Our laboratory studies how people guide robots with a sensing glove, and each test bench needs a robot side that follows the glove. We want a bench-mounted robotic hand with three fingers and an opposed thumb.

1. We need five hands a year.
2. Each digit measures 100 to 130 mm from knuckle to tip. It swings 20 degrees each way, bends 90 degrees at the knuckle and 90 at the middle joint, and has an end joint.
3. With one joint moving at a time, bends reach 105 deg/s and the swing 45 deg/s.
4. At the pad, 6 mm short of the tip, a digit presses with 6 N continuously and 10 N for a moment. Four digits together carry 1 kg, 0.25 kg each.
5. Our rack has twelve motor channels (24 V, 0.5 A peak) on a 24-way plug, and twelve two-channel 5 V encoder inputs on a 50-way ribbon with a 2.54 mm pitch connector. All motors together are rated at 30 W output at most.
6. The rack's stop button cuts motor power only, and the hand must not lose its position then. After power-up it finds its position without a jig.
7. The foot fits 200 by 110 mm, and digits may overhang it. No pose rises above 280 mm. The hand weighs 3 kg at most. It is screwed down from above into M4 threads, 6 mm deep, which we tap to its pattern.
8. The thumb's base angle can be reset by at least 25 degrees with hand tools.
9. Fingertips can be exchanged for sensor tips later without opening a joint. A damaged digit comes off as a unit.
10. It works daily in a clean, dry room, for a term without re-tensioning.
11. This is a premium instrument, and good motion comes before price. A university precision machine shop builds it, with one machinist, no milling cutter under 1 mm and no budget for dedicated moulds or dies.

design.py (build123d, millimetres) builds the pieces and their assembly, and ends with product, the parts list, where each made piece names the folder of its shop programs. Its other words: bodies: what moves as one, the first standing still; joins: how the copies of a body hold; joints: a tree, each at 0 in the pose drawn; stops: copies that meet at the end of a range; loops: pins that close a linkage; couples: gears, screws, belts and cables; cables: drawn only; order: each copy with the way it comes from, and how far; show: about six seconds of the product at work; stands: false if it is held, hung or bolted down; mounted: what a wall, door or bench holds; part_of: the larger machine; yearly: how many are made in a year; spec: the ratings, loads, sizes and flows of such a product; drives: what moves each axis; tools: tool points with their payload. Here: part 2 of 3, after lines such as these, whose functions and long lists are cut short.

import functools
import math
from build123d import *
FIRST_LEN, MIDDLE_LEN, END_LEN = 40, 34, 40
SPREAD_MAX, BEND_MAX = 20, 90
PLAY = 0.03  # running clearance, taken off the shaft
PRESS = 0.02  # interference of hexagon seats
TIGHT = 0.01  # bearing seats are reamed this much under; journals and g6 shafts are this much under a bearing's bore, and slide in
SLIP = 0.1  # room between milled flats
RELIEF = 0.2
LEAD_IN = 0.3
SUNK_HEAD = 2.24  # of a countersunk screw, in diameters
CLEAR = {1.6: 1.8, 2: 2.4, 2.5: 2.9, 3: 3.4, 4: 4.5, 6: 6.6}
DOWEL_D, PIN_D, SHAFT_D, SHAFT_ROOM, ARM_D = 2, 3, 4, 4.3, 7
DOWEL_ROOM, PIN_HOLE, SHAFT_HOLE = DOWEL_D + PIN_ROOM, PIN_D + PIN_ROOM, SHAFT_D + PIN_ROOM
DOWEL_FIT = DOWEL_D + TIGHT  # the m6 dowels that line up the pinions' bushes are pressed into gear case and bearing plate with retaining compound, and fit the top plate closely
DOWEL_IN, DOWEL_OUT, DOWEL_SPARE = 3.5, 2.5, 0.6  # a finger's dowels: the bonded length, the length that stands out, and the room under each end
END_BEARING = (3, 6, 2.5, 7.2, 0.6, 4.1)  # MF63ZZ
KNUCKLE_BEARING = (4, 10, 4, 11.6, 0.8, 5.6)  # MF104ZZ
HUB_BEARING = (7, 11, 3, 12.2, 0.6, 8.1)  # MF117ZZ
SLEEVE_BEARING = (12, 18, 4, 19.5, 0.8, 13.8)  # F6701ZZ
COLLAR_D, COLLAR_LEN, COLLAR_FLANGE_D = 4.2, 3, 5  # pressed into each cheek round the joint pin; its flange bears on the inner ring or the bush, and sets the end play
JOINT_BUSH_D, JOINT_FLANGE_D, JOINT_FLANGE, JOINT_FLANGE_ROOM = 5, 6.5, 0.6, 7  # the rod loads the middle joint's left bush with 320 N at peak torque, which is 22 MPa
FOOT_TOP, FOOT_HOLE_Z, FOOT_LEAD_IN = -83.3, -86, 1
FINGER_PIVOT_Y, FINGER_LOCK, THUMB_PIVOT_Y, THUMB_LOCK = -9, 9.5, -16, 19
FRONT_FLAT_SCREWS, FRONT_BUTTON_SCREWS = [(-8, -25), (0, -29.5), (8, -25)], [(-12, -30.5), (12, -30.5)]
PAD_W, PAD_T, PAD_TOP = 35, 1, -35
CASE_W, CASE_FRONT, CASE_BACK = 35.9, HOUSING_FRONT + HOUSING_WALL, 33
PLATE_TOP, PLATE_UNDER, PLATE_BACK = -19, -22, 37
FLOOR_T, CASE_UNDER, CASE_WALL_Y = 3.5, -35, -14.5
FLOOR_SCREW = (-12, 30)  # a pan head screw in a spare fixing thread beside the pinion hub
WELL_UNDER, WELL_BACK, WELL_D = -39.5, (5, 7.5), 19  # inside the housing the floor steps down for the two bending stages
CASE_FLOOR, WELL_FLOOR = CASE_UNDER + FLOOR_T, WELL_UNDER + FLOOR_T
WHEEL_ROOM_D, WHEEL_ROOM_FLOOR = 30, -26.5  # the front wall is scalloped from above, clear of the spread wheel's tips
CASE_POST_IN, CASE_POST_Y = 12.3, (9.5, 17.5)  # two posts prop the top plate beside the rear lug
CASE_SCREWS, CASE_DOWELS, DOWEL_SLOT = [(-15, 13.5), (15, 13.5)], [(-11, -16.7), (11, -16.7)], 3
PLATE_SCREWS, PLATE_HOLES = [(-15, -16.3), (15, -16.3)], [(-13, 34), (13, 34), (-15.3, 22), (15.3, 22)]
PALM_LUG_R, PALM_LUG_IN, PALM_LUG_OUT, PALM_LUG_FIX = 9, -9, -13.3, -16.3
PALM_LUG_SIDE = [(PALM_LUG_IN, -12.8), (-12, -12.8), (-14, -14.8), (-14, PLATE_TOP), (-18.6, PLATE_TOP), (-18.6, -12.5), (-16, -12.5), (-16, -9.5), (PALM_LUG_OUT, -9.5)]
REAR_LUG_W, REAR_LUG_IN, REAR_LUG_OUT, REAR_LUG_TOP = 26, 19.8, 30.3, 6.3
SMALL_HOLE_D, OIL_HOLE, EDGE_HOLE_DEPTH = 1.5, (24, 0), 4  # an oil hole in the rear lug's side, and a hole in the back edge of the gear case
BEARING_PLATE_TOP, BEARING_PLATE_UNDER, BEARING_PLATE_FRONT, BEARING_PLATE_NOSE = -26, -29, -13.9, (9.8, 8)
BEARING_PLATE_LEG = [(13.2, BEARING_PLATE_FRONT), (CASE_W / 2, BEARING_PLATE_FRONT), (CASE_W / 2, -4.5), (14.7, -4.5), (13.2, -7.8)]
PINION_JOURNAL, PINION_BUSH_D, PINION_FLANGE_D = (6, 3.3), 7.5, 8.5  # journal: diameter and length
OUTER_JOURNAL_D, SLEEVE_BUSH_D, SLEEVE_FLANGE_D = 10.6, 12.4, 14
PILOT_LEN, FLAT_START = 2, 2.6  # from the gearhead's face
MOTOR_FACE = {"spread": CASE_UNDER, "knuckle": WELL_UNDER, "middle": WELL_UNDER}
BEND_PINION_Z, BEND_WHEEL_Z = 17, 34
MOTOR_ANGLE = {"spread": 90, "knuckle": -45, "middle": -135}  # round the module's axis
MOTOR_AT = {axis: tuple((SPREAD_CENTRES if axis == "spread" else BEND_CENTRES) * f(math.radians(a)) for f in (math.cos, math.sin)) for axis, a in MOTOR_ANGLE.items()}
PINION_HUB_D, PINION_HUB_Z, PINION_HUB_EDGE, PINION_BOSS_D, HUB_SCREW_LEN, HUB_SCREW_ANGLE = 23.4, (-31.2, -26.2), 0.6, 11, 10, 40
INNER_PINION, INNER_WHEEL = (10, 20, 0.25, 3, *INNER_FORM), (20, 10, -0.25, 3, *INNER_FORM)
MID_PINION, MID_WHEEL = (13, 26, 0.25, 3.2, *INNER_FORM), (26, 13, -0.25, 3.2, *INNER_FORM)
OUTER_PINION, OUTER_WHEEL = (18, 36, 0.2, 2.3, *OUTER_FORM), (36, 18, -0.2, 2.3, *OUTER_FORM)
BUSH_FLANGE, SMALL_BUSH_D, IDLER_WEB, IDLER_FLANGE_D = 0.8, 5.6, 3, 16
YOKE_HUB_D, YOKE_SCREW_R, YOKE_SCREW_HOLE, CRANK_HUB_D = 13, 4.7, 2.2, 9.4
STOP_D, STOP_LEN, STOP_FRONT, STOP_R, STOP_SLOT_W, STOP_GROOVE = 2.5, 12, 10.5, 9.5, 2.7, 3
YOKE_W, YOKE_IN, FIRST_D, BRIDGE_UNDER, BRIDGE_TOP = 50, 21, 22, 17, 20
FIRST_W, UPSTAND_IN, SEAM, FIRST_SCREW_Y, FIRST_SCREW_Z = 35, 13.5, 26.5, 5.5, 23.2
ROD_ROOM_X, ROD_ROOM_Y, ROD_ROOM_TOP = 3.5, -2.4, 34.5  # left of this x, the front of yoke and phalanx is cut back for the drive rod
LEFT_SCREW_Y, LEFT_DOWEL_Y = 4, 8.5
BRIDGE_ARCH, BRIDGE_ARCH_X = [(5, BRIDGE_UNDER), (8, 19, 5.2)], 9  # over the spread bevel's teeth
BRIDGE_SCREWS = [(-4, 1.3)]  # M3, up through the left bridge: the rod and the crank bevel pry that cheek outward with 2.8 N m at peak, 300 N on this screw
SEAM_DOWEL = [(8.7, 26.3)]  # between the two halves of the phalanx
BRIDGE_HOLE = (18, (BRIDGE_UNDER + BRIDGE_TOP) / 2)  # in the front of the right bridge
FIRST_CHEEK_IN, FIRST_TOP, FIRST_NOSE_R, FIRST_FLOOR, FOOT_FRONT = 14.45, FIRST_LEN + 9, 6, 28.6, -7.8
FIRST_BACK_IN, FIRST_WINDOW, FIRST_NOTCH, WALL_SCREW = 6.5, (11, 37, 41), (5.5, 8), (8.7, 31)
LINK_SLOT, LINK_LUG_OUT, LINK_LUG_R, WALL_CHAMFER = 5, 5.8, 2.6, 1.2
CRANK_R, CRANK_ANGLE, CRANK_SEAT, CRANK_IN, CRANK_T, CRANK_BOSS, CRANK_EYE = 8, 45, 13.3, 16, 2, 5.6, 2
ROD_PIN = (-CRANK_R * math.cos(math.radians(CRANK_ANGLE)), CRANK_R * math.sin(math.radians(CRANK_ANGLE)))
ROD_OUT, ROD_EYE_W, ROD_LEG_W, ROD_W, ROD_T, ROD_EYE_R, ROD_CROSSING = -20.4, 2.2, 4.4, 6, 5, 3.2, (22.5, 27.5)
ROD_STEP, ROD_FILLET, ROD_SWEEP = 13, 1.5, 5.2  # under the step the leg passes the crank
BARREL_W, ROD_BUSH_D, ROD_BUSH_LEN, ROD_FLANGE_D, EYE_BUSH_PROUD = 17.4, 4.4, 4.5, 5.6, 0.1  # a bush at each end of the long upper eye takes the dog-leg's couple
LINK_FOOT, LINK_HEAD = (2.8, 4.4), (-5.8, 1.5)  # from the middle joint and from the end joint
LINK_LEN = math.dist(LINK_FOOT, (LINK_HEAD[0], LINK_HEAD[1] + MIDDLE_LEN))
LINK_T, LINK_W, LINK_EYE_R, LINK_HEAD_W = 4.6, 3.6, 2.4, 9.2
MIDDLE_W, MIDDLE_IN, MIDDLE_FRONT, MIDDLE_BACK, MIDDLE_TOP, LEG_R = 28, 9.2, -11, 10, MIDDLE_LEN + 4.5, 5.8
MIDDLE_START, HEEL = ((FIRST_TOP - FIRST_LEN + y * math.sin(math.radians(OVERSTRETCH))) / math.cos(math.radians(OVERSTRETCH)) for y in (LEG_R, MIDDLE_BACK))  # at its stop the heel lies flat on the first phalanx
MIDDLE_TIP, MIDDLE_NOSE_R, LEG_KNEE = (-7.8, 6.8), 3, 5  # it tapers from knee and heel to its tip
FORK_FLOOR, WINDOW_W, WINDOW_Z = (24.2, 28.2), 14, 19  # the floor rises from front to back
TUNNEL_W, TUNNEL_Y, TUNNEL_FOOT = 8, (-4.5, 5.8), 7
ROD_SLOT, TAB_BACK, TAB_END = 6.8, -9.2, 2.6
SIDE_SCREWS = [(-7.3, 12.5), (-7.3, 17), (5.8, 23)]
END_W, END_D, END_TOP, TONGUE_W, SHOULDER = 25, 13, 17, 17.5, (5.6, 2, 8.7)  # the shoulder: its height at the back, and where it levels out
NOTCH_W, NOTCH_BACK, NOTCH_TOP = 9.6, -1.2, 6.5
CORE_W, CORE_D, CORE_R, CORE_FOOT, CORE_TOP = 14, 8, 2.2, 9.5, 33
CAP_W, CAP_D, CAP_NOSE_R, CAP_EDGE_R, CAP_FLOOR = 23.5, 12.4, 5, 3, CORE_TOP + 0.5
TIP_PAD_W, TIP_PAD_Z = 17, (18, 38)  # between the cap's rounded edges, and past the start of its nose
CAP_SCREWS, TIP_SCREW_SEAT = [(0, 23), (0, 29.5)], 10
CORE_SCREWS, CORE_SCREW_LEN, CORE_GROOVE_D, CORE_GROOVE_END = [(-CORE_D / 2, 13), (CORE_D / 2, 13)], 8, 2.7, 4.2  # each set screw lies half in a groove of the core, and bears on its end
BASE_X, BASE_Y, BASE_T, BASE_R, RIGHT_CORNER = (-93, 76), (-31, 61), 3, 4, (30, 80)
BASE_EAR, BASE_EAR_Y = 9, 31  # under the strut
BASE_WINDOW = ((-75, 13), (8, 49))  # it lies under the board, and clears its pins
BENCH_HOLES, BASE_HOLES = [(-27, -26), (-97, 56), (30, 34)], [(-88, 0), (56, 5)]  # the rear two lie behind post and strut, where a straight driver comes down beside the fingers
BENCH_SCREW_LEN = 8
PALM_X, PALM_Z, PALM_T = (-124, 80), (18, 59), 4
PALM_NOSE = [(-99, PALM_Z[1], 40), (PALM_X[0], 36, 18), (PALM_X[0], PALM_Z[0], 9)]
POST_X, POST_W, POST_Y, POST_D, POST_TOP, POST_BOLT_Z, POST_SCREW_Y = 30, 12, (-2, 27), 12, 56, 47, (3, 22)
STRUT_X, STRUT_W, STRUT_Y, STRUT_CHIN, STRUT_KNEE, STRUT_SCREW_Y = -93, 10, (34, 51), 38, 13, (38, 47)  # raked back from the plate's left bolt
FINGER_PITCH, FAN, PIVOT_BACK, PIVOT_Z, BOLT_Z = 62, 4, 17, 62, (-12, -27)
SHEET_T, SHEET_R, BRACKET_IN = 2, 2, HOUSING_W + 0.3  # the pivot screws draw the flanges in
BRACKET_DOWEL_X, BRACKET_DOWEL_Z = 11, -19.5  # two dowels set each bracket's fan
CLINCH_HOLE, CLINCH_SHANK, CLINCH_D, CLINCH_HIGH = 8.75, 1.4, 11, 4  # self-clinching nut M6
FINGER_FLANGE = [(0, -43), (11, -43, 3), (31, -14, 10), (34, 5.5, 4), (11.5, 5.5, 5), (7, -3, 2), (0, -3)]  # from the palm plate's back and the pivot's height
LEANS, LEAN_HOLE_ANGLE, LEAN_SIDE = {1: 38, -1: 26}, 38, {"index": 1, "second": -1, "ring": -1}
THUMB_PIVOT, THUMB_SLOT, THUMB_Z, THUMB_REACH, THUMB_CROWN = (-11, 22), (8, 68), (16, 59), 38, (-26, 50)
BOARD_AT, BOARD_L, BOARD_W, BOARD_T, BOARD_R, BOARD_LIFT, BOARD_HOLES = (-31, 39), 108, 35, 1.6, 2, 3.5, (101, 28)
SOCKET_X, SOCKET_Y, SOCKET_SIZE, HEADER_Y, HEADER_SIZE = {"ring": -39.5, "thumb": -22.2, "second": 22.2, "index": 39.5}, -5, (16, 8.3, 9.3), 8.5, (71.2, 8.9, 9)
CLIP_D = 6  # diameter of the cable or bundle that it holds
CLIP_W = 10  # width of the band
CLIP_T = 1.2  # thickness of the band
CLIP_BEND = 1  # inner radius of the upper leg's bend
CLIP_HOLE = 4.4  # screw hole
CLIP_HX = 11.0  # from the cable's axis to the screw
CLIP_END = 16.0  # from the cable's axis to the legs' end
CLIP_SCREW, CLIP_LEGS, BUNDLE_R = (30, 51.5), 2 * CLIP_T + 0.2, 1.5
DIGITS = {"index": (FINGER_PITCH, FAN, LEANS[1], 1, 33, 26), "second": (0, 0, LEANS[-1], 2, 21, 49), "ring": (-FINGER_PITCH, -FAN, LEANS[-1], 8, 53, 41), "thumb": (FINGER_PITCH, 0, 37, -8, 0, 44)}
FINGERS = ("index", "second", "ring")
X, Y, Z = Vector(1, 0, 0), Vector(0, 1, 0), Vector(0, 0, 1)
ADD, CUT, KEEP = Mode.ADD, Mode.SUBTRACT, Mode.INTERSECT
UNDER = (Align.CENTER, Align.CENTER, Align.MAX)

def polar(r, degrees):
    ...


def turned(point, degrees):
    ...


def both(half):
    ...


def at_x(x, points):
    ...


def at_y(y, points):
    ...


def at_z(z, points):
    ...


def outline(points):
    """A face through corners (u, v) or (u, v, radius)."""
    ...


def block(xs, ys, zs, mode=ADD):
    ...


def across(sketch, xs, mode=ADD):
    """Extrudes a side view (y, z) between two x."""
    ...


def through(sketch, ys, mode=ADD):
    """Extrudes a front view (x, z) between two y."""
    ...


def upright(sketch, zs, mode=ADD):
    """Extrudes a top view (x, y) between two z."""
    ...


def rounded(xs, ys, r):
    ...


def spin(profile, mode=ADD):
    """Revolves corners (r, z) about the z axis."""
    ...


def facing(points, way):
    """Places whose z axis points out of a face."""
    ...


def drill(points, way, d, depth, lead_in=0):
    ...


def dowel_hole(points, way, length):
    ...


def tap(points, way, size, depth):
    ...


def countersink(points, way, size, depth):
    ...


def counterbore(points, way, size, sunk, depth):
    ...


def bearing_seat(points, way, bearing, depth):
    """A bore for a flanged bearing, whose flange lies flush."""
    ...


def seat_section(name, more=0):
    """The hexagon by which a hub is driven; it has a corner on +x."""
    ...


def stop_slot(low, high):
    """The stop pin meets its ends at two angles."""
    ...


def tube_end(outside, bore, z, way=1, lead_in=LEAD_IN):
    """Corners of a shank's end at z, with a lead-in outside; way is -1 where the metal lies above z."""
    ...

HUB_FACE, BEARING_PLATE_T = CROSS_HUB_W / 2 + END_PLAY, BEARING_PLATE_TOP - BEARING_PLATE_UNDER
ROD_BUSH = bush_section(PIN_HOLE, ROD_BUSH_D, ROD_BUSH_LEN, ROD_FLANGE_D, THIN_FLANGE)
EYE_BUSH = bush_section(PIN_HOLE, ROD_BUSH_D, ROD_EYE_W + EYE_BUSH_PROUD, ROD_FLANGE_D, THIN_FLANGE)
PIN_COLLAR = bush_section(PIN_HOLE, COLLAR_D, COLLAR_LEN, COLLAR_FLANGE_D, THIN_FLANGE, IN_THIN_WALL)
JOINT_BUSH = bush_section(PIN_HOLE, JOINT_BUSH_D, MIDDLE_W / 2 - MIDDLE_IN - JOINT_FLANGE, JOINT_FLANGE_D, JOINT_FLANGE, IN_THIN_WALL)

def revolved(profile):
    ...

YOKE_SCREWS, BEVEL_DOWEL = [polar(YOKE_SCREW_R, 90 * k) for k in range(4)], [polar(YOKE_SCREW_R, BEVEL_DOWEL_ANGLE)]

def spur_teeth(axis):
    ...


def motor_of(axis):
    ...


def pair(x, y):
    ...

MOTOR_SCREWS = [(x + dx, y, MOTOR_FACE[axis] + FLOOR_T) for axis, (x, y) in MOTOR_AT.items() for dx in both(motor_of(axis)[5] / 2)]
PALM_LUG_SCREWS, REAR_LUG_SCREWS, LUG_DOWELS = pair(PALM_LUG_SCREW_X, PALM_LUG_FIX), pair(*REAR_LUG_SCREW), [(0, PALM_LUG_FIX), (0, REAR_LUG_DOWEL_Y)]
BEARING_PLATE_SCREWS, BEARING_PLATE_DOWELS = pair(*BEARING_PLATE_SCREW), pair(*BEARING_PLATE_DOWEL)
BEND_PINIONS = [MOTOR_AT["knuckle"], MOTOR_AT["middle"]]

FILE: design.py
def make_gear_case():
    half = CASE_W / 2
    with BuildPart() as part:
        block(both(half), (CASE_FRONT, CASE_BACK), (CASE_UNDER, CASE_FLOOR))
        block(both(half), (CASE_FRONT, WELL_BACK[1]), (WELL_UNDER, CASE_UNDER))
        block(both(half), (CASE_FRONT, CASE_WALL_Y), (CASE_FLOOR, PLATE_UNDER))
        for side in (-1, 1):
            block((side * CASE_POST_IN, side * half), CASE_POST_Y, (CASE_FLOOR, PLATE_UNDER))
        block(both(half), (CASE_WALL_Y, WELL_BACK[0]), (WELL_FLOOR, CASE_FLOOR), CUT)
        drill([(0, 0, CASE_FLOOR)], Z, WELL_D, CASE_FLOOR - WELL_FLOOR)
        drill([(0, 0, PLATE_UNDER)], Z, WHEEL_ROOM_D, PLATE_UNDER - WHEEL_ROOM_FLOOR)
        for axis, at in MOTOR_AT.items():
            drill(at_z(MOTOR_FACE[axis], [at]), -Z, motor_of(axis)[4], FLOOR_T, LEAD_IN)
        drill([(0, 0, WELL_FLOOR)], Z, HUB_BEARING[1] - TIGHT, FLOOR_T, LEAD_IN)
        countersink(MOTOR_SCREWS, Z, 2, FLOOR_T)
        drill(at_z(CASE_FLOOR, [FLOOR_SCREW]), Z, 2, FLOOR_T)  # M2
        drill(at_z(PLATE_UNDER, CASE_SCREWS), Z, CLEAR[2], PLATE_UNDER - CASE_UNDER)
        drill(at_z(PLATE_UNDER, CASE_DOWELS), Z, DOWEL_D, 4.5, LEAD_IN)
        tap(at_z(PLATE_UNDER, PLATE_SCREWS), Z, 2, 4)
        drill(at_y(CASE_FRONT, FRONT_FLAT_SCREWS), -Y, 2, CASE_WALL_Y - CASE_FRONT)
        drill(at_y(CASE_FRONT, FRONT_BUTTON_SCREWS), -Y, 2.5, CASE_WALL_Y - CASE_FRONT)
        drill([(0, CASE_BACK, CASE_UNDER + FLOOR_T / 2)], Y, SMALL_HOLE_D, EDGE_HOLE_DEPTH)
    return part.part


def make_bearing_plate():
    front, back = BEARING_PLATE_LEG[1:3]
    with BuildPart() as part:
        upright(outline([*pair(*front), back, (0, *BEARING_PLATE_NOSE), (-back[0], back[1])]), (BEARING_PLATE_UNDER, BEARING_PLATE_TOP))
        for side in (-1, 1):
            upright(outline([(side * x, y) for x, y in BEARING_PLATE_LEG]), (BEARING_PLATE_TOP, PLATE_UNDER))
        drill([(0, 0, BEARING_PLATE_UNDER)], -Z, SLEEVE_BUSH_D, BEARING_PLATE_T)
        drill(at_z(BEARING_PLATE_UNDER, BEND_PINIONS), -Z, PINION_BUSH_D, BEARING_PLATE_T)
        countersink(at_z(BEARING_PLATE_UNDER, BEARING_PLATE_SCREWS), -Z, 2, PLATE_UNDER - BEARING_PLATE_UNDER)
        drill(at_z(PLATE_UNDER, BEARING_PLATE_DOWELS), Z, DOWEL_D, 4, LEAD_IN)
    return part.part


def make_top_plate():
    thick = PLATE_TOP - PLATE_UNDER
    with BuildPart() as part:
        block(both(CASE_W / 2), (CASE_FRONT, PLATE_BACK), (PLATE_UNDER, PLATE_TOP))
        bearing_seat([(0, 0, PLATE_TOP)], Z, SLEEVE_BEARING, thick)
        drill(at_z(PLATE_TOP, [MOTOR_AT["spread"]]), Z, PINION_BUSH_D, thick)
        countersink(at_z(PLATE_TOP, PLATE_SCREWS), Z, 2, thick)
        countersink(at_z(PLATE_UNDER, PALM_LUG_SCREWS), -Z, 2, thick)
        countersink(at_z(PLATE_UNDER, REAR_LUG_SCREWS), -Z, 3, thick)
        drill(at_z(PLATE_UNDER, LUG_DOWELS), -Z, DOWEL_ROOM, thick, LEAD_IN)
        drill(at_z(PLATE_UNDER, BEARING_PLATE_DOWELS + CASE_DOWELS[:1]), -Z, DOWEL_FIT, thick, LEAD_IN)
        with BuildSketch(Plane.XY.offset(PLATE_UNDER)):
            with Locations(CASE_DOWELS[1]):
                SlotOverall(DOWEL_SLOT, DOWEL_FIT)
        extrude(amount=thick, mode=CUT)
        drill(at_z(PLATE_TOP, CASE_SCREWS + BEARING_PLATE_SCREWS + PLATE_HOLES), Z, 2, thick)  # M2
    return part.part


def make_palm_lug():
    with BuildPart() as part:
        across(outline([(PALM_LUG_IN, 0), *PALM_LUG_SIDE, (PALM_LUG_OUT, 0)]), both(PALM_LUG_R))
        with BuildSketch(Plane.XZ.offset(-PALM_LUG_IN)):
            Circle(PALM_LUG_R)
        extrude(amount=PALM_LUG_IN - PALM_LUG_OUT)
        drill([(0, PALM_LUG_IN, 0)], Y, KNUCKLE_BEARING[1] - TIGHT, PALM_LUG_IN - PALM_LUG_OUT, LEAD_IN)
        tap(at_z(PLATE_TOP, PALM_LUG_SCREWS), -Z, 2, 3.7)
        drill(at_z(PLATE_TOP, LUG_DOWELS[:1]), -Z, DOWEL_ROOM, 3.5, LEAD_IN)
    return part.part


def make_rear_lug():
    """Takes the thrust of all three bevel wheels: its screws hold the toe down."""
    with BuildPart() as part:
        block(both(REAR_LUG_W / 2), (REAR_LUG_IN, REAR_LUG_OUT), (PLATE_TOP, REAR_LUG_TOP))
        drill([(0, REAR_LUG_IN, 0)], -Y, KNUCKLE_BEARING[1] - TIGHT, 5, LEAD_IN)
        drill([(0, REAR_LUG_IN, 0)], -Y, SHAFT_ROOM, REAR_LUG_OUT - REAR_LUG_IN)
        through(stop_slot(270 - SPREAD_MAX, 270 + SPREAD_MAX), (REAR_LUG_IN, REAR_LUG_IN + STOP_GROOVE), CUT)
        drill(at_x(-REAR_LUG_W / 2, [OIL_HOLE]), -X, SMALL_HOLE_D, REAR_LUG_W / 2 - SHAFT_D)
        tap(at_z(PLATE_TOP, REAR_LUG_SCREWS), -Z, 3, 6)
        drill(at_z(PLATE_TOP, LUG_DOWELS[1:]), -Z, DOWEL_ROOM, 3.5, LEAD_IN)
    return part.part


# ---------------------------------------------------------------- finger
FRONT_SCREW, THROUGH_SCREW, LEFT_SCREW = ((y, FIRST_SCREW_Z) for y in (*both(FIRST_SCREW_Y), LEFT_SCREW_Y))
YOKE_SIDE_SCREWS, FIRST_DOWEL = {1: [FRONT_SCREW, THROUGH_SCREW], -1: [LEFT_SCREW]}, {1: [(0, FIRST_SCREW_Z)], -1: [(LEFT_DOWEL_Y, FIRST_SCREW_Z)]}
LINK_PIVOT = (LINK_FOOT[0], FIRST_LEN + LINK_FOOT[1])
HEAD_SUNK, WALL_SCREW_SEAT, YOKE_PILOT = 2.2, 12.8, SMALL_BUSH_D + PRESS + PLAY


def yoke_half(side):
    half = FIRST_D / 2
    with BuildPart() as part:
        with BuildSketch(Plane.YZ.offset(side * YOKE_IN)):
            Circle(half)
            Rectangle(FIRST_D, BRIDGE_TOP, align=(Align.CENTER, Align.MIN))
        extrude(amount=side * (YOKE_W / 2 - YOKE_IN))
        block((0, side * YOKE_IN), (FOOT_FRONT, half), (BRIDGE_UNDER, BRIDGE_TOP))  # its front passes the palm lug in a full bend
        block((side * UPSTAND_IN, side * FIRST_W / 2), both(half), (BRIDGE_TOP, SEAM))
        block((-YOKE_IN, ROD_ROOM_X), (-half, ROD_ROOM_Y), (BRIDGE_UNDER, SEAM), CUT)
        across(outline([*BRIDGE_ARCH, (FIRST_D, BRIDGE_ARCH[1][1]), (FIRST_D, BRIDGE_UNDER)]), both(BRIDGE_ARCH_X), CUT)
        counterbore(at_x(side * FIRST_W / 2, YOKE_SIDE_SCREWS[side]), side * X, 2, HEAD_SUNK, FIRST_W / 2 - UPSTAND_IN)
        dowel_hole(at_x(side * UPSTAND_IN, FIRST_DOWEL[side]), -side * X, DOWEL_OUT)
        if side > 0:
            drill([(YOKE_IN, 0, 0)], -X, YOKE_PILOT, 2.6, LEAD_IN)  # the yoke bush is its pilot
            drill([(YOKE_W / 2, 0, 0)], X, SHAFT_ROOM, YOKE_W / 2 - YOKE_IN)
            drill(at_x(YOKE_W / 2, YOKE_SCREWS), X, YOKE_SCREW_HOLE, YOKE_W / 2 - YOKE_IN)
            dowel_hole(at_x(YOKE_IN, BEVEL_DOWEL), -X, DOWEL_OUT)
            drill(at_y(FOOT_FRONT, [BRIDGE_HOLE]), -Y, SMALL_HOLE_D, SMALL_HOLE_D)
        else:
            bearing_seat([(-YOKE_IN, 0, 0)], X, KNUCKLE_BEARING, YOKE_W / 2 - YOKE_IN)
            countersink(at_z(BRIDGE_UNDER, BRIDGE_SCREWS), -Z, 3, BRIDGE_TOP - BRIDGE_UNDER)
    return part.part


def make_right_yoke():
    return yoke_half(1)


def make_left_yoke():
    return yoke_half(-1)


def first_half(side):
    half, out = FIRST_D / 2, side * FIRST_W / 2
    with BuildPart() as part:
        across(outline([(FOOT_FRONT, BRIDGE_TOP), (half, BRIDGE_TOP), (half, FIRST_FLOOR), (FOOT_FRONT + 2, FIRST_FLOOR), (FOOT_FRONT, FIRST_FLOOR - 2)]), (0, side * UPSTAND_IN))
        block((side * UPSTAND_IN, out), both(half), (SEAM + RELIEF, FIRST_FLOOR))
        across(outline([(-half, FIRST_FLOOR), (half, FIRST_FLOOR), (half, FIRST_TOP), (-half, FIRST_TOP, FIRST_NOSE_R)]), (side * FIRST_CHEEK_IN, out))
        across(outline([(FIRST_BACK_IN, FIRST_FLOOR), (half, FIRST_FLOOR), (half, FIRST_TOP), (FIRST_BACK_IN + WALL_CHAMFER, FIRST_TOP), (FIRST_BACK_IN, FIRST_TOP - WALL_CHAMFER)]), (0, side * FIRST_CHEEK_IN))
        with BuildSketch(Plane.YZ.offset(side * LINK_SLOT / 2)):
            with Locations(LINK_PIVOT):
                Circle(LINK_LUG_R)
                Rectangle(half - LINK_FOOT[0], 2 * LINK_LUG_R, align=(Align.MIN, Align.CENTER))
        extrude(amount=side * (LINK_LUG_OUT - LINK_SLOT / 2))
        across(rounded((-FIRST_D, ROD_ROOM_Y), (0, ROD_ROOM_TOP), 1.6), (-FIRST_W, ROD_ROOM_X), CUT)
        block(both(FIRST_WINDOW[0]), (FIRST_BACK_IN, half), FIRST_WINDOW[1:], CUT)
        block(both(LINK_SLOT / 2), (0, half), (FIRST_WINDOW[1], FIRST_TOP), CUT)
        block(both(FIRST_NOTCH[0]), (FIRST_NOTCH[1], half), (FIRST_WINDOW[1], FIRST_TOP), CUT)
        drill([(out, 0, FIRST_LEN)], side * X, COLLAR_D, FIRST_W / 2 - FIRST_CHEEK_IN)
        drill(at_x(side * LINK_SLOT / 2, [LINK_PIVOT]), -side * X, DOWEL_ROOM, LINK_LUG_OUT - LINK_SLOT / 2, LEAD_IN)
        dowel_hole(at_x(side * UPSTAND_IN, FIRST_DOWEL[side]), side * X, DOWEL_IN)
        tap(at_x(side * UPSTAND_IN, YOKE_SIDE_SCREWS[side][:1]), side * X, 2, 4.9)
        dowel_hole(at_x(0, SEAM_DOWEL), -side * X, DOWEL_OUT if side > 0 else DOWEL_IN)
        if side > 0:
            drill(at_x(0, [THROUGH_SCREW]), -X, CLEAR[2], UPSTAND_IN)
            counterbore(at_x(out, [WALL_SCREW]), X, 1.6, out - WALL_SCREW_SEAT, out)
        else:
            tap(at_x(0, [WALL_SCREW]), X, 1.6, 4)
            tap(at_x(0, [THROUGH_SCREW]), X, 2, 5.4)
            tap(at_z(BRIDGE_TOP, BRIDGE_SCREWS), -Z, 3, 5.8)
    return part.part


def make_first_phalanx_right():
    return first_half(1)


def make_first_phalanx_left():
    return first_half(-1)


def middle_side():
    """The middle phalanx from the side, with the leg that reaches down to its joint."""
    toe = polar(LEG_R, 215)
    with BuildSketch() as side:
        add(outline([(0, 0), (LEG_R, 0), (LEG_R, MIDDLE_START, 1.6), (MIDDLE_BACK, HEEL), (MIDDLE_TIP[1], MIDDLE_TOP), (MIDDLE_TIP[0], MIDDLE_TOP, MIDDLE_NOSE_R),
                     (MIDDLE_FRONT, LEG_KNEE), toe]))
        Circle(LEG_R)
    return side.sketch


def joint_bush_seat(side):
    at = [(side * MIDDLE_W / 2, 0, 0)]
    drill(at, side * X, JOINT_BUSH_D, MIDDLE_W / 2 - MIDDLE_IN)
    drill(at, side * X, JOINT_FLANGE_ROOM, JOINT_FLANGE)


def on_slope(low, high, z):
    """The point (y, z) at a height on the line through two others."""
    return low[0] + (high[0] - low[0]) * (z - low[1]) / (high[1] - low[1]), z


def make_middle_phalanx():
    half, knee, heel = MIDDLE_W / 2, (MIDDLE_FRONT, LEG_KNEE), (MIDDLE_BACK, HEEL)
    front, back = (on_slope(low, (y, MIDDLE_TOP), z) for low, y, z in zip((knee, heel), MIDDLE_TIP, FORK_FLOOR))
    with BuildPart() as part:
        across(middle_side(), (-half, -MIDDLE_IN))
        across(outline([front, knee, (TAB_BACK, TAB_END), (TAB_BACK, MIDDLE_START, ROD_EYE_R), (LEG_R, MIDDLE_START), heel, back]), both(MIDDLE_IN))
        upright(rounded(both(TUNNEL_W / 2), TUNNEL_Y, 3.2), (TUNNEL_FOOT, MIDDLE_LEN), CUT)
        upright(rounded(both(WINDOW_W / 2), (2 * MIDDLE_FRONT, 0), 3.2), (WINDOW_Z, MIDDLE_LEN), CUT)
        block(both(ROD_SLOT / 2), (MIDDLE_FRONT, 0), (0, MIDDLE_START), CUT)
        joint_bush_seat(-1)
        drill([(-half, 0, MIDDLE_LEN)], -X, COLLAR_D, half - MIDDLE_IN)
        drill(at_x(-half, [ROD_PIN]), -X, PIN_HOLE, half - MIDDLE_IN, LEAD_IN)
        tap(at_x(MIDDLE_IN, SIDE_SCREWS), X, 1.6, 3.6)
    return part.part


SIDE_SUNK = 1.8


def make_middle_side_plate():
    half = MIDDLE_W / 2
    with BuildPart() as part:
        across(middle_side(), (MIDDLE_IN, half))
        joint_bush_seat(1)
        drill([(half, 0, MIDDLE_LEN)], X, COLLAR_D, half - MIDDLE_IN)
        drill(at_x(MIDDLE_IN, [ROD_PIN]), -X, PIN_HOLE, half - MIDDLE_IN, LEAD_IN)
        counterbore(at_x(half, SIDE_SCREWS), X, 1.6, SIDE_SUNK, half - MIDDLE_IN)
    return part.part


def core_section(more=0):
    return rounded(both((CORE_W + more) / 2), both((CORE_D + more) / 2), CORE_R + more / 2)


def make_end_phalanx():
    half = END_D / 2
    with BuildPart() as part:
        across(outline([(half, SHOULDER[0]), (half, END_TOP), (-half, END_TOP), (-half, SHOULDER[2]), (*SHOULDER[1:], 5.2)]), both(END_W / 2))
        with BuildSketch(Plane.YZ) as tongue:
            Circle(half)
            Rectangle(END_D, END_TOP, align=(Align.CENTER, Align.MIN))
            with Locations(LINK_HEAD):
                Circle(LINK_EYE_R)
            fillet([corner for corner in tongue.vertices() if abs(math.dist((corner.X, corner.Y), LINK_HEAD) - LINK_EYE_R) < 0.01 and corner.X < 0.5 - half], 2.2)
        extrude(amount=TONGUE_W / 2, both=True)
        upright(rounded(both(NOTCH_W / 2), (-END_D, NOTCH_BACK), 2.2), (-END_D, NOTCH_TOP), CUT)
        upright(core_section(), (CORE_FOOT, END_TOP), CUT)
        for side in (-1, 1):
            bearing_seat([(side * TONGUE_W / 2, 0, 0)], side * X, END_BEARING, TONGUE_W / 2)
        drill(at_x(TONGUE_W / 2, [LINK_HEAD]), X, DOWEL_ROOM, TONGUE_W, LEAD_IN)
        tap(at_x(END_W / 2, CORE_SCREWS), X, 2.5, CORE_SCREW_LEN + 1)
    return part.part


def make_tip_core():
    """Carries the cap; it comes out with two screws, to make room for a sensor tip."""
    with BuildPart() as part:
        upright(core_section(-SLIP), (CORE_FOOT, CORE_TOP))
        chamfer(part.edges().group_by(Axis.Z)[0] + part.edges().group_by(Axis.Z)[-1], LEAD_IN)
        drill(at_x(CORE_W / 2, CAP_SCREWS), X, 1.6, CORE_W)  # M1.6
        drill(at_x(CORE_W / 2, CORE_SCREWS), X, CORE_GROOVE_D, CORE_W / 2 - CORE_GROOVE_END)
    return part.part


def make_fingertip_cap():
    half = CAP_D / 2
    with BuildPart() as part:
        across(outline([(-half, END_TOP), (half, END_TOP), (half, END_LEN, CAP_NOSE_R), (-half, END_LEN, CAP_NOSE_R)]), both(CAP_W / 2))
        fillet([edge for face in part.faces().filter_by(Axis.X) for edge in face.edges() if edge.center().Z > END_TOP + 1], CAP_EDGE_R)
        upright(core_section(), (END_TOP, CAP_FLOOR), CUT)
        for side in (-1, 1):
            counterbore(at_x(side * CAP_W / 2, CAP_SCREWS), side * X, 1.6, CAP_W / 2 - TIP_SCREW_SEAT, CAP_W / 2)
    return part.part


def make_tip_pad():
    """The cap's rubber face, cut from the palm pads' sheet and bent a little way round the nose."""
    front, (low, high) = -CAP_D / 2, TIP_PAD_Z
    with BuildPart() as part:
        across(outline([(front - PAD_T, low), (front, low), (front, END_LEN, CAP_NOSE_R), (0, END_LEN), (0, END_LEN + PAD_T), (front - PAD_T, END_LEN + PAD_T, CAP_NOSE_R + PAD_T)]), both(TIP_PAD_W / 2))
        block(both(TIP_PAD_W), both(CAP_D), (high, 2 * END_LEN), CUT)
    return part.part


def make_middle_joint_bush():
    return revolved(JOINT_BUSH)


def make_pin_collar():
    return revolved(PIN_COLLAR)


CRANK_PIN, CRANK_PIN_END = polar(CRANK_R, 180 + CRANK_ANGLE), -ROD_OUT - CRANK_IN + LEAD_IN

def make_crank():
    """Its arm lies on z = 0, with the pin up and the hub down."""
    with BuildPart() as part:
        with BuildSketch():
            Circle(CRANK_BOSS)
            with Locations(CRANK_PIN):
                Circle(CRANK_EYE)
            flare = math.degrees(math.acos((CRANK_BOSS - CRANK_EYE) / CRANK_R))
            a, b = (180 + CRANK_ANGLE + way * flare for way in (-1, 1))
            Polygon(polar(CRANK_BOSS, a), Vector(CRANK_PIN) + Vector(polar(CRANK_EYE, a)), Vector(CRANK_PIN) + Vector(polar(CRANK_EYE, b)), polar(CRANK_BOSS, b), align=None)
        extrude(amount=CRANK_T)
        Cylinder(CRANK_BOSS, CRANK_IN - CRANK_SEAT, align=UNDER)
        upright(seat_section("crank"), (CRANK_SEAT - CRANK_IN, CRANK_T), CUT)
        with Locations((*CRANK_PIN, CRANK_PIN_END)):
            Cylinder((PIN_D - TIGHT) / 2, CRANK_PIN_END - CRANK_T, align=UNDER)
        chamfer(part.edges().group_by(Axis.Z)[-1], LEAD_IN)
    return part.part


def make_drive_rod():
    """From the crank pin at the origin, up inside the yoke's cheek and across to the middle of the finger."""
    (low, high), head = ROD_CROSSING, (0, FIRST_LEN)
    with BuildSketch(mode=Mode.PRIVATE) as side:
        Rectangle(ROD_T, FIRST_LEN, align=(Align.CENTER, Align.MIN))
        with Locations((0, 0), head):
            Circle(ROD_EYE_R)
        fillet([corner for corner in side.vertices() if math.isclose(abs(corner.X), ROD_T / 2)], ROD_SWEEP)
    eye, leg, top = ROD_OUT + ROD_EYE_W, ROD_OUT + ROD_LEG_W, FIRST_LEN + ROD_EYE_R + 1
    with BuildPart() as part:
        across(side.sketch, (ROD_OUT, ROD_W / 2))
        through(outline([(ROD_OUT, -4), (eye, -4), (eye, ROD_STEP, ROD_FILLET), (leg, ROD_STEP), (leg, low, ROD_FILLET), (ROD_W / 2, low), (ROD_W / 2, top), (-ROD_W / 2, top),
                         (-ROD_W / 2, high, ROD_FILLET), (ROD_OUT, high)]), both(ROD_T), KEEP)
        with Locations(*facing([(BARREL_W / 2, *head)], X), *facing([(-BARREL_W / 2, *head)], -X)):
            Cylinder(ROD_EYE_R, (BARREL_W - ROD_W) / 2, align=UNDER)
        drill([(eye, 0, 0)], X, ROD_BUSH_D, ROD_EYE_W)
        drill([(BARREL_W / 2, *head)], X, ROD_BUSH_D, BARREL_W)
    return part.part


def make_rod_bush():
    return revolved(ROD_BUSH)


def make_crank_eye_bush():
    """Its flange faces the yoke's cheek and its end the crank, so the rod rubs on neither."""
    return revolved(EYE_BUSH)


LINK_EYES = [(0, 0), (LINK_LEN, 0)]


def make_coupling_link():
    with BuildPart() as part:
        with BuildSketch():
            Rectangle(LINK_LEN, LINK_W, align=(Align.MIN, Align.CENTER))
            with Locations(*LINK_EYES):
                Circle(LINK_EYE_R)
        extrude(amount=LINK_T / 2, both=True)
        with Locations(LINK_EYES[1]):
            Cylinder(LINK_EYE_R, LINK_HEAD_W)
        for eye, width in zip(LINK_EYES, (LINK_T, LINK_HEAD_W)):
            drill(at_z(width / 2, [eye]), Z, DOWEL_D + PLAY, width, LEAD_IN)
    return part.part


# ---------------------------------------------------------------- palm
FINGER_BRACKET_BOLTS, FINGER_BRACKET_DOWELS = [(0, z) for z in BOLT_Z], pair(BRACKET_DOWEL_X, BRACKET_DOWEL_Z)


def on_palm(finger, holes):
    """Where a finger bracket's holes lie on the palm plate."""
    x, fan = DIGITS[finger][:2]
    return [(x + u, PIVOT_Z + v) for u, v in (turned(hole, -fan) for hole in holes)]


PALM_BOLTS, PALM_DOWELS = ([at for finger in FINGERS for at in on_palm(finger, holes)] for holes in (FINGER_BRACKET_BOLTS, FINGER_BRACKET_DOWELS))
POST_BOLTS = [(x, POST_BOLT_Z) for x in (STRUT_X, POST_X)]
POST_SCREWS = [(x, y) for x, ys in ((STRUT_X, STRUT_SCREW_Y), (POST_X, POST_SCREW_Y)) for y in ys]
BOARD_CORNERS = [(x, y) for x in both(BOARD_HOLES[0] / 2) for y in both(BOARD_HOLES[1] / 2)]
BOARD_SCREWS = [(BOARD_AT[0] + x, BOARD_AT[1] + y) for x, y in BOARD_CORNERS]
SOCKETS = {digit: (x, SOCKET_Y) for digit, x in SOCKET_X.items()}


def make_base_plate():
    with BuildPart() as part:
        (left, right), (front, back) = BASE_X, BASE_Y
        corners = [(left, front), (right, front), (right, back - RIGHT_CORNER[1]), (right - RIGHT_CORNER[0], back),
                   (left - BASE_EAR, back), (left - BASE_EAR, BASE_EAR_Y), (left, BASE_EAR_Y - BASE_EAR)]
        upright(outline([(*corner, BASE_R) for corner in corners]), (0, BASE_T))
        upright(rounded(*BASE_WINDOW, BASE_R), (0, BASE_T), CUT)
        drill(at_z(BASE_T, BENCH_HOLES), Z, CLEAR[4], BASE_T)
        drill(at_z(BASE_T, [*BASE_HOLES, *BOARD_SCREWS, CLIP_SCREW]), Z, 3, BASE_T)  # M3
        countersink(at_z(0, POST_SCREWS), -Z, 3, BASE_T)
    return part.part


def make_post():
    back = PALM_T + POST_D
    with BuildPart() as part:
        across(outline([(POST_Y[0], BASE_T), (POST_Y[1], BASE_T), (POST_Y[1], 13), (back, 26, 6), (back, POST_TOP, 4), (PALM_T, POST_TOP), (PALM_T, PALM_Z[0]), (POST_Y[0], PALM_Z[0])]), both(POST_W / 2))
        drill([(0, PALM_T, POST_BOLT_Z)], -Y, 6, POST_D)  # M6
        tap([(0, y, BASE_T) for y in POST_SCREW_Y], -Z, 3, 6)
    return part.part


def make_strut():
    back = PALM_T + POST_D
    with BuildPart() as part:
        across(outline([(STRUT_Y[0], BASE_T), (STRUT_Y[1], BASE_T), (STRUT_Y[1], STRUT_KNEE, 4), (back, POST_TOP, 4), (PALM_T, POST_TOP), (PALM_T, STRUT_CHIN), (back, STRUT_CHIN, 6),
                        (STRUT_Y[0], STRUT_KNEE, 6)]), both(STRUT_W / 2))
        tap([(0, PALM_T, POST_BOLT_Z)], -Y, 6, POST_D - 2)
        tap([(0, y, BASE_T) for y in STRUT_SCREW_Y], -Z, 3, 6)
    return part.part


def make_palm_plate():
    with BuildPart() as part:
        upright(outline([(PALM_X[1], PALM_Z[0], 3), (PALM_X[1], PALM_Z[1], 3), *PALM_NOSE]), (0, PALM_T))
        drill(at_z(PALM_T, PALM_BOLTS + POST_BOLTS), Z, CLEAR[6], PALM_T)
        drill(at_z(PALM_T, PALM_DOWELS), Z, PIN_HOLE, PALM_T)
    return part.part


def pivot_holes(pivot, radius, angles):
    """A pivot hole, and the arc slot in which the lock screw sets the thumb's lean."""
    with BuildSketch() as holes:
        with BuildLine() as arc:
            CenterArc(pivot, radius, angles[0], angles[1] - angles[0])
        SlotArc(arc.edges()[0], CLEAR[3])
        with Locations(pivot):
            Circle(CLEAR[3] / 2)
    return holes.sketch


def finger_flange():
    with BuildSketch() as flange:
        add(outline(FINGER_FLANGE))
        with Locations((PIVOT_BACK, 0)):
            Circle(CLEAR[3] / 2, mode=CUT)
    return flange.sketch


def thumb_flange():
    """Seen with the palm plate at the left."""
    low, high = THUMB_Z
    with BuildSketch() as flange:
        with BuildLine():
            Polyline((THUMB_REACH - 6, low), (0, low), (0, high), (7, high))
            ThreePointArc((7, high), (-THUMB_CROWN[0], THUMB_CROWN[1]), (THUMB_REACH, 30))
            RadiusArc((THUMB_REACH, 30), (THUMB_REACH - 6, low), 16)
        make_face()
        add(pivot_holes((-THUMB_PIVOT[0], THUMB_PIVOT[1]), THUMB_LOCK, [90 - a for a in THUMB_SLOT[::-1]]), mode=CUT)
    return flange.sketch


def u_bracket(flange, bolts, hole, dowels, lean_holes=()):
    """Its web lies on y = 0, and its flanges hold a module's foot between them."""
    half = BRACKET_IN / 2
    with BuildSketch(mode=Mode.PRIVATE) as section:
        add(outline([(-half - SHEET_T, 0, SHEET_R + SHEET_T), (half + SHEET_T, 0, SHEET_R + SHEET_T), (half + SHEET_T, 60), (half, 60), (half, SHEET_T, SHEET_R), (-half, SHEET_T, SHEET_R), (-half, 60), (-half - SHEET_T, 60)]))
    with BuildPart() as part:
        upright(section.sketch, both(80))
        across(flange, both(half + 2 * SHEET_T), KEEP)
        drill(at_y(0, bolts), -Y, hole, SHEET_T)
        drill(at_y(0, dowels), -Y, PIN_HOLE, SHEET_T)
        for at in lean_holes:
            drill([at], math.copysign(1, at[0]) * X, DOWEL_ROOM, SHEET_T)
    return part.part


THUMB_BRACKET_BOLTS, THUMB_BRACKET_DOWELS = ([(DIGITS["thumb"][0] - x, z) for x, z in on_palm("index", holes)] for holes in (FINGER_BRACKET_BOLTS, FINGER_BRACKET_DOWELS))
LEAN_HOLES = [(side * (BRACKET_IN / 2 + SHEET_T), PIVOT_BACK + y, z) for side, lean in LEANS.items() for y, z in [polar(FINGER_LOCK, LEAN_HOLE_ANGLE - lean)]]


def make_finger_bracket():
    return u_bracket(finger_flange(), FINGER_BRACKET_BOLTS, CLINCH_HOLE, FINGER_BRACKET_DOWELS, LEAN_HOLES)


def make_thumb_bracket():
    return u_bracket(thumb_flange(), THUMB_BRACKET_BOLTS, CLEAR[6], THUMB_BRACKET_DOWELS)


def make_junction_board():
    with BuildPart() as part:
        upright(rounded(both(BOARD_L / 2), both(BOARD_W / 2), BOARD_R), (0, BOARD_T))
        drill(at_z(BOARD_T, BOARD_CORNERS), Z, 3.2, BOARD_T)
    return part.part


# ---------------------------------------------------------------- bought parts
SOCKET_FLATS = {1.6: 1.5, 2: 1.5, 2.5: 1.5, 3: 2, 4: 2.5, 6: 4}


def hex_socket(flats, top, depth):
    upright(outline([polar(flats / math.sqrt(3), 60 * k) for k in range(6)]), (top - depth, top), CUT)


def shank(d, length):
    return [(0, -length), (0.38 * d, -length), (d / 2, 0.12 * d - length)]


def make_cap_screw(d, length):
    head = {1.6: 3, 2: 3.8}[d] / 2
    with BuildPart() as part:
        spin([*shank(d, length), (d / 2, 0), (head, 0), (head, 0.9 * d), (head - 0.1, d), (0, d)])
        hex_socket(SOCKET_FLATS[d], d, 0.55 * d)
    return part.part


def make_button_screw(d, length):
    head, high = {2: (4, 1.6), 2.5: (4.7, 1.4), 3: (5.7, 1.65), 4: (7.6, 2.2), 6: (10.5, 3.3)}[d]
    with BuildPart() as part:
        with BuildSketch(Plane.XZ):
            with BuildLine():
                Polyline((0.24 * head, high), (0, high), *shank(d, length), (d / 2, 0), (head / 2, 0), (head / 2, 0.15 * high))
                RadiusArc((head / 2, 0.15 * high), (0.24 * head, high), -0.6 * head)
            make_face()
        revolve(axis=Axis.Z)
        if d > 2:
            hex_socket(SOCKET_FLATS[d], high, 0.65 * high)
        else:
            for size in ((2, 0.5), (0.5, 2)):
                block(both(size[0] / 2), both(size[1] / 2), (0.6, high), CUT)  # cross recess
    return part.part


def make_flat_screw(d, length):
    with BuildPart() as part:
        spin([*shank(d, length), (d / 2, -0.62 * d), (SUNK_HEAD * d / 2, 0), (0, 0)])
        hex_socket(0.66 * d, 0, 0.44 * d)
    return part.part


def make_set_screw(d, length):
    with BuildPart() as part:
        spin([*shank(d, length), (d / 2, 0), (0, 0)])
        hex_socket(d / 2, 0, 0.39 * length)
    return part.part


def make_dowel(d, length):
    return revolved([(0, 0), (0.4 * d, 0), (d / 2, 0.1 * d), (d / 2, length - 0.1 * d), (0.4 * d, length), (0, length)])


def make_ring(bore, outside, high):
    return revolved([(bore / 2, 0), (outside / 2, 0), (outside / 2, high), (bore / 2, high)])


def make_clinch_nut():
    return revolved([(3, -CLINCH_SHANK), (CLINCH_HOLE / 2, -CLINCH_SHANK), (CLINCH_HOLE / 2, 0), (CLINCH_D / 2, 0), *tube_end(CLINCH_D, 6, CLINCH_HIGH)])


def raceway(bearing, r):
    """Corners (r, z) of the track in which the balls hold the inner ring"""
    middle = -bearing[2] / 2
    return [(r, middle - 0.5), (r - 0.25, middle), (r, middle + 0.5)]


def make_outer_ring(bearing):
    """With its balls and shields. The flange's free face is z = 0, and the body runs to -z."""
    _, outside, width, flange_d, flange, inner = bearing
    shield, race = inner / 2 + 0.1, (outside + inner) / 4 + 0.15
    return revolved([(shield, -0.2), (race, -0.2), (race, 0), (flange_d / 2, 0), (flange_d / 2, -flange), (outside / 2, -flange), (outside / 2, 0.15 - width), (outside / 2 - 0.15, -width),
                     (race, -width), (race, 0.2 - width), (shield, 0.2 - width), *raceway(bearing, shield)])


def make_inner_ring(bearing):
    bore, _, width, _, _, inner = bearing
    return revolved([(inner / 2, 0), (bore / 2, 0), (bore / 2, -width), (inner / 2, -width), *raceway(bearing, inner / 2)])


def make_clip_band():
    r, b = CLIP_D / 2 + CLIP_T / 2, CLIP_BEND + CLIP_T / 2  # to the middle of the band: the loop, the upper leg's bend
    zl, zu = r + CLIP_T / 2, 1.5 * CLIP_T + 0.2
    fall = math.asin((zl - zu - b) / (r + b))
    xb = (r + b) * math.cos(fall)
    deg = math.degrees(fall)
    with BuildPart() as band:
        with BuildLine(Plane.XZ) as path:
            Line((CLIP_END, CLIP_T / 2), (0, CLIP_T / 2))
            CenterArc((0, zl), r, -90, -270 - deg)
            CenterArc((xb, zu + b), b, 180 - deg, 90 + deg)
            Line((xb, zu), (CLIP_END, zu))
        with BuildSketch(Plane(origin=(CLIP_END, 0, CLIP_T / 2), x_dir=(0, 1, 0), z_dir=(-1, 0, 0))):
            Rectangle(CLIP_W, CLIP_T)
        sweep(path=path.line)
        with Locations((CLIP_HX, 0)):
            Cylinder(CLIP_HOLE / 2, 10, mode=Mode.SUBTRACT)
        fillet(band.edges().filter_by(Axis.Z).group_by(Axis.X)[-1], 0.4 * CLIP_W)  # the legs' rounded ends
    return band.part


MOTOR_THREAD, MOTOR_JOURNAL = 4, 6


def make_gearmotor(motor):
    d, gearhead, can, _, pilot, circle, shaft = motor[:7]
    r = d / 2
    with BuildPart() as part:
        spin([*tube_end(pilot - TIGHT, 0, PILOT_LEN)[::-1], ((pilot - TIGHT) / 2, 0), (r, 0), (r, 0.3 - gearhead), (r - 0.3, -gearhead), (r, -0.3 - gearhead), (r, -gearhead - can), (0, -gearhead - can)])
        drill([(0, 0, PILOT_LEN)], Z, shaft + 0.1, PILOT_LEN + MOTOR_JOURNAL)
        drill([(x, 0, 0) for x in both(circle / 2)], Z, 2, MOTOR_THREAD)
    return part.part


def make_encoder(motor):
    d, gearhead, can, cap = motor[:4]
    with BuildPart() as part:
        with Locations((0, 0, -gearhead - can)):
            Cylinder(d / 2, cap, align=UNDER)
        fillet(part.edges().group_by(Axis.Z)[0], 1)
    return part.part


def make_motor_shaft(motor):
    d, flat, length = motor[6:]
    with BuildPart() as part:
        spin([(0, -MOTOR_JOURNAL), (d / 2 - 0.01, -MOTOR_JOURNAL), *tube_end(d - 0.02, 0, length)])
        block((flat, d), both(d), (FLAT_START, length), CUT)
    return part.part


def make_socket(size):
    """A shrouded header with a keyway."""
    long, wide, high = size
    with BuildPart() as part:
        block(both(long / 2), both(wide / 2), (0, high))
        block(both(long / 2 - 0.8), both(wide / 2 - 0.8), (2.5, high), CUT)
        block(both(2.2), (-wide, 0), (2.5, high), CUT)
    return part.part


PLUG_TOP = 12


def make_plug(socket):
    long, wide, _ = socket
    with BuildPart() as part:
        block(both(long / 2 - 0.85), both(wide / 2 - 0.85), (2.5, PLUG_TOP))
        block(both(2.1), (-wide / 2, 0), (3, PLUG_TOP))  # key and latch
    return part.part


# ---------------------------------------------------------------- places
def end_bend(middle):
    """The end joint's angle, from the length of the crossed link."""
    y, z = turned(LINK_FOOT, -middle)
    reach, arm = math.hypot(y, z - MIDDLE_LEN), math.hypot(*LINK_HEAD)
    swing = math.acos((reach**2 + arm**2 - LINK_LEN**2) / (2 * reach * arm))
    return math.degrees(math.atan2(z - MIDDLE_LEN, y) - swing - math.atan2(LINK_HEAD[1], LINK_HEAD[0])) % 360


PALM = Pos(0, 0, BENCH_SCREW_LEN - BASE_T)  # the bench's face; the screws reach down into it, to z = 0


def bracket_place(digit):
    x, fan = DIGITS[digit][:2]
    return Pos(x, 0, 0) * Rot(Z=180) if digit == "thumb" else Pos(x, PALM_T, PIVOT_Z) * Rot(Y=fan)


def tooth_over_tooth(knuckle, middle):
    """The two bending shafts mesh on those bevel teeth that line up their spur wheels: as the gear case closes, the knuckle pinion slides through the lower wheel."""
    choices = [(knuckle + 360 * a / MID_PINION[0], middle + 360 * b / INNER_PINION[0]) for a in range(MID_PINION[0]) for b in range(INNER_PINION[0] // 2)]
    return min(choices, key=lambda angles: abs(math.remainder(angles[0] - angles[1], 360 / BEND_WHEEL_Z)))


@functools.cache
def frames(digit):
    """Where each body of a digit stands."""
    _, _, lean, spread, knuckle, middle = DIGITS[digit]
    pivot, hole = ((0, -THUMB_PIVOT[0], THUMB_PIVOT[1]), THUMB_PIVOT_Y) if digit == "thumb" else ((0, PIVOT_BACK, 0), FINGER_PIVOT_Y)
    f = {"frame": PALM * bracket_place(digit) * Pos(pivot) * Rot(X=-lean) * Pos(0, -hole, -FOOT_HOLE_Z)}
    f["cross"] = f["frame"] * Rot(Y=spread)
    f["first"] = f["cross"] * Rot(X=knuckle)
    f["middle"] = f["first"] * Pos(0, 0, FIRST_LEN) * Rot(X=middle)
    f["end"] = f["middle"] * Pos(0, 0, MIDDLE_LEN) * Rot(X=end_bend(middle))
    f["crank"] = f["first"] * Rot(X=middle)
    f["rod"] = f["first"] * Pos(0, *turned(ROD_PIN, middle))
    foot, head = point(f["first"], 0, *LINK_PIVOT), point(f["end"], 0, *LINK_HEAD)
    f["link"] = Plane(foot, x_dir=head - foot, z_dir=way(f["first"], X)).location
    f["knuckle idler"] = f["cross"] * Rot(Y=-knuckle * MID_PINION[0] / MID_PINION[1])
    f["middle idler"] = f["cross"] * Rot(Y=(knuckle + middle) * INNER_PINION[0] / INNER_PINION[1])
    sleeves = {"spread": spread * OUTER_WHEEL[0] / OUTER_PINION[0], "knuckle": spread * MID_WHEEL[0] / MID_PINION[0] - knuckle, "middle": spread * INNER_WHEEL[0] / INNER_PINION[0] + knuckle + middle}
    sleeves["knuckle"], sleeves["middle"] = tooth_over_tooth(sleeves["knuckle"], sleeves["middle"])
    for axis, angle in sleeves.items():
        f[f"{axis} sleeve"] = f[f"{axis} wheel"] = f["frame"] * Rot(Z=90 + angle)
        wheel, pinion = spur_teeth(axis)
        timed = MOTOR_ANGLE[axis] + 180 + 180 / pinion - (90 + angle - MOTOR_ANGLE[axis]) * wheel / pinion
        if axis == "spread":  # on the tooth that leaves its set screw open to the key
            timed = HUB_SCREW_ANGLE + math.remainder(timed - HUB_SCREW_ANGLE, 360 / pinion)
        f[f"{axis} rotor"] = f["frame"] * Pos(*MOTOR_AT[axis], MOTOR_FACE[axis]) * Rot(Z=timed)
    return f


def point(place, *at):
    return (place * Pos(*at)).position


def way(place, direction):
    return point(place, *direction) - place.position


def lying(x_dir, z_dir, z=0):
    """A round piece with its axis along z_dir, moved z along it."""
    return Plane(z_dir * z, x_dir=x_dir, z_dir=z_dir).location


LAYOUT = []  # piece, digit, body, place


def put(piece, digit, body, *spots):
    """Adds copies of a piece, placed on a digit's body or on the palm."""
    LAYOUT.extend((piece, digit, body, (frames(digit)[body] if digit else PALM) * spot) for spot in spots or [Pos()])


def put_bearing(name, digit, outer, inner, spots):
    put(f"{name} outer ring", digit, outer, *spots)
    LAYOUT.extend((f"{name} inner ring", digit, inner, frames(digit)[outer] * spot) for spot in spots)


PINION = {"spread": "Spread pinion", "knuckle": "Bend pinion", "middle": "Lower bend pinion"}
WHEEL_BODY = {"spread": "spread sleeve", "knuckle": "knuckle wheel", "middle": "middle wheel"}


def housing_of(digit):
    return "Housing" if digit in FINGERS else "Thumb housing"
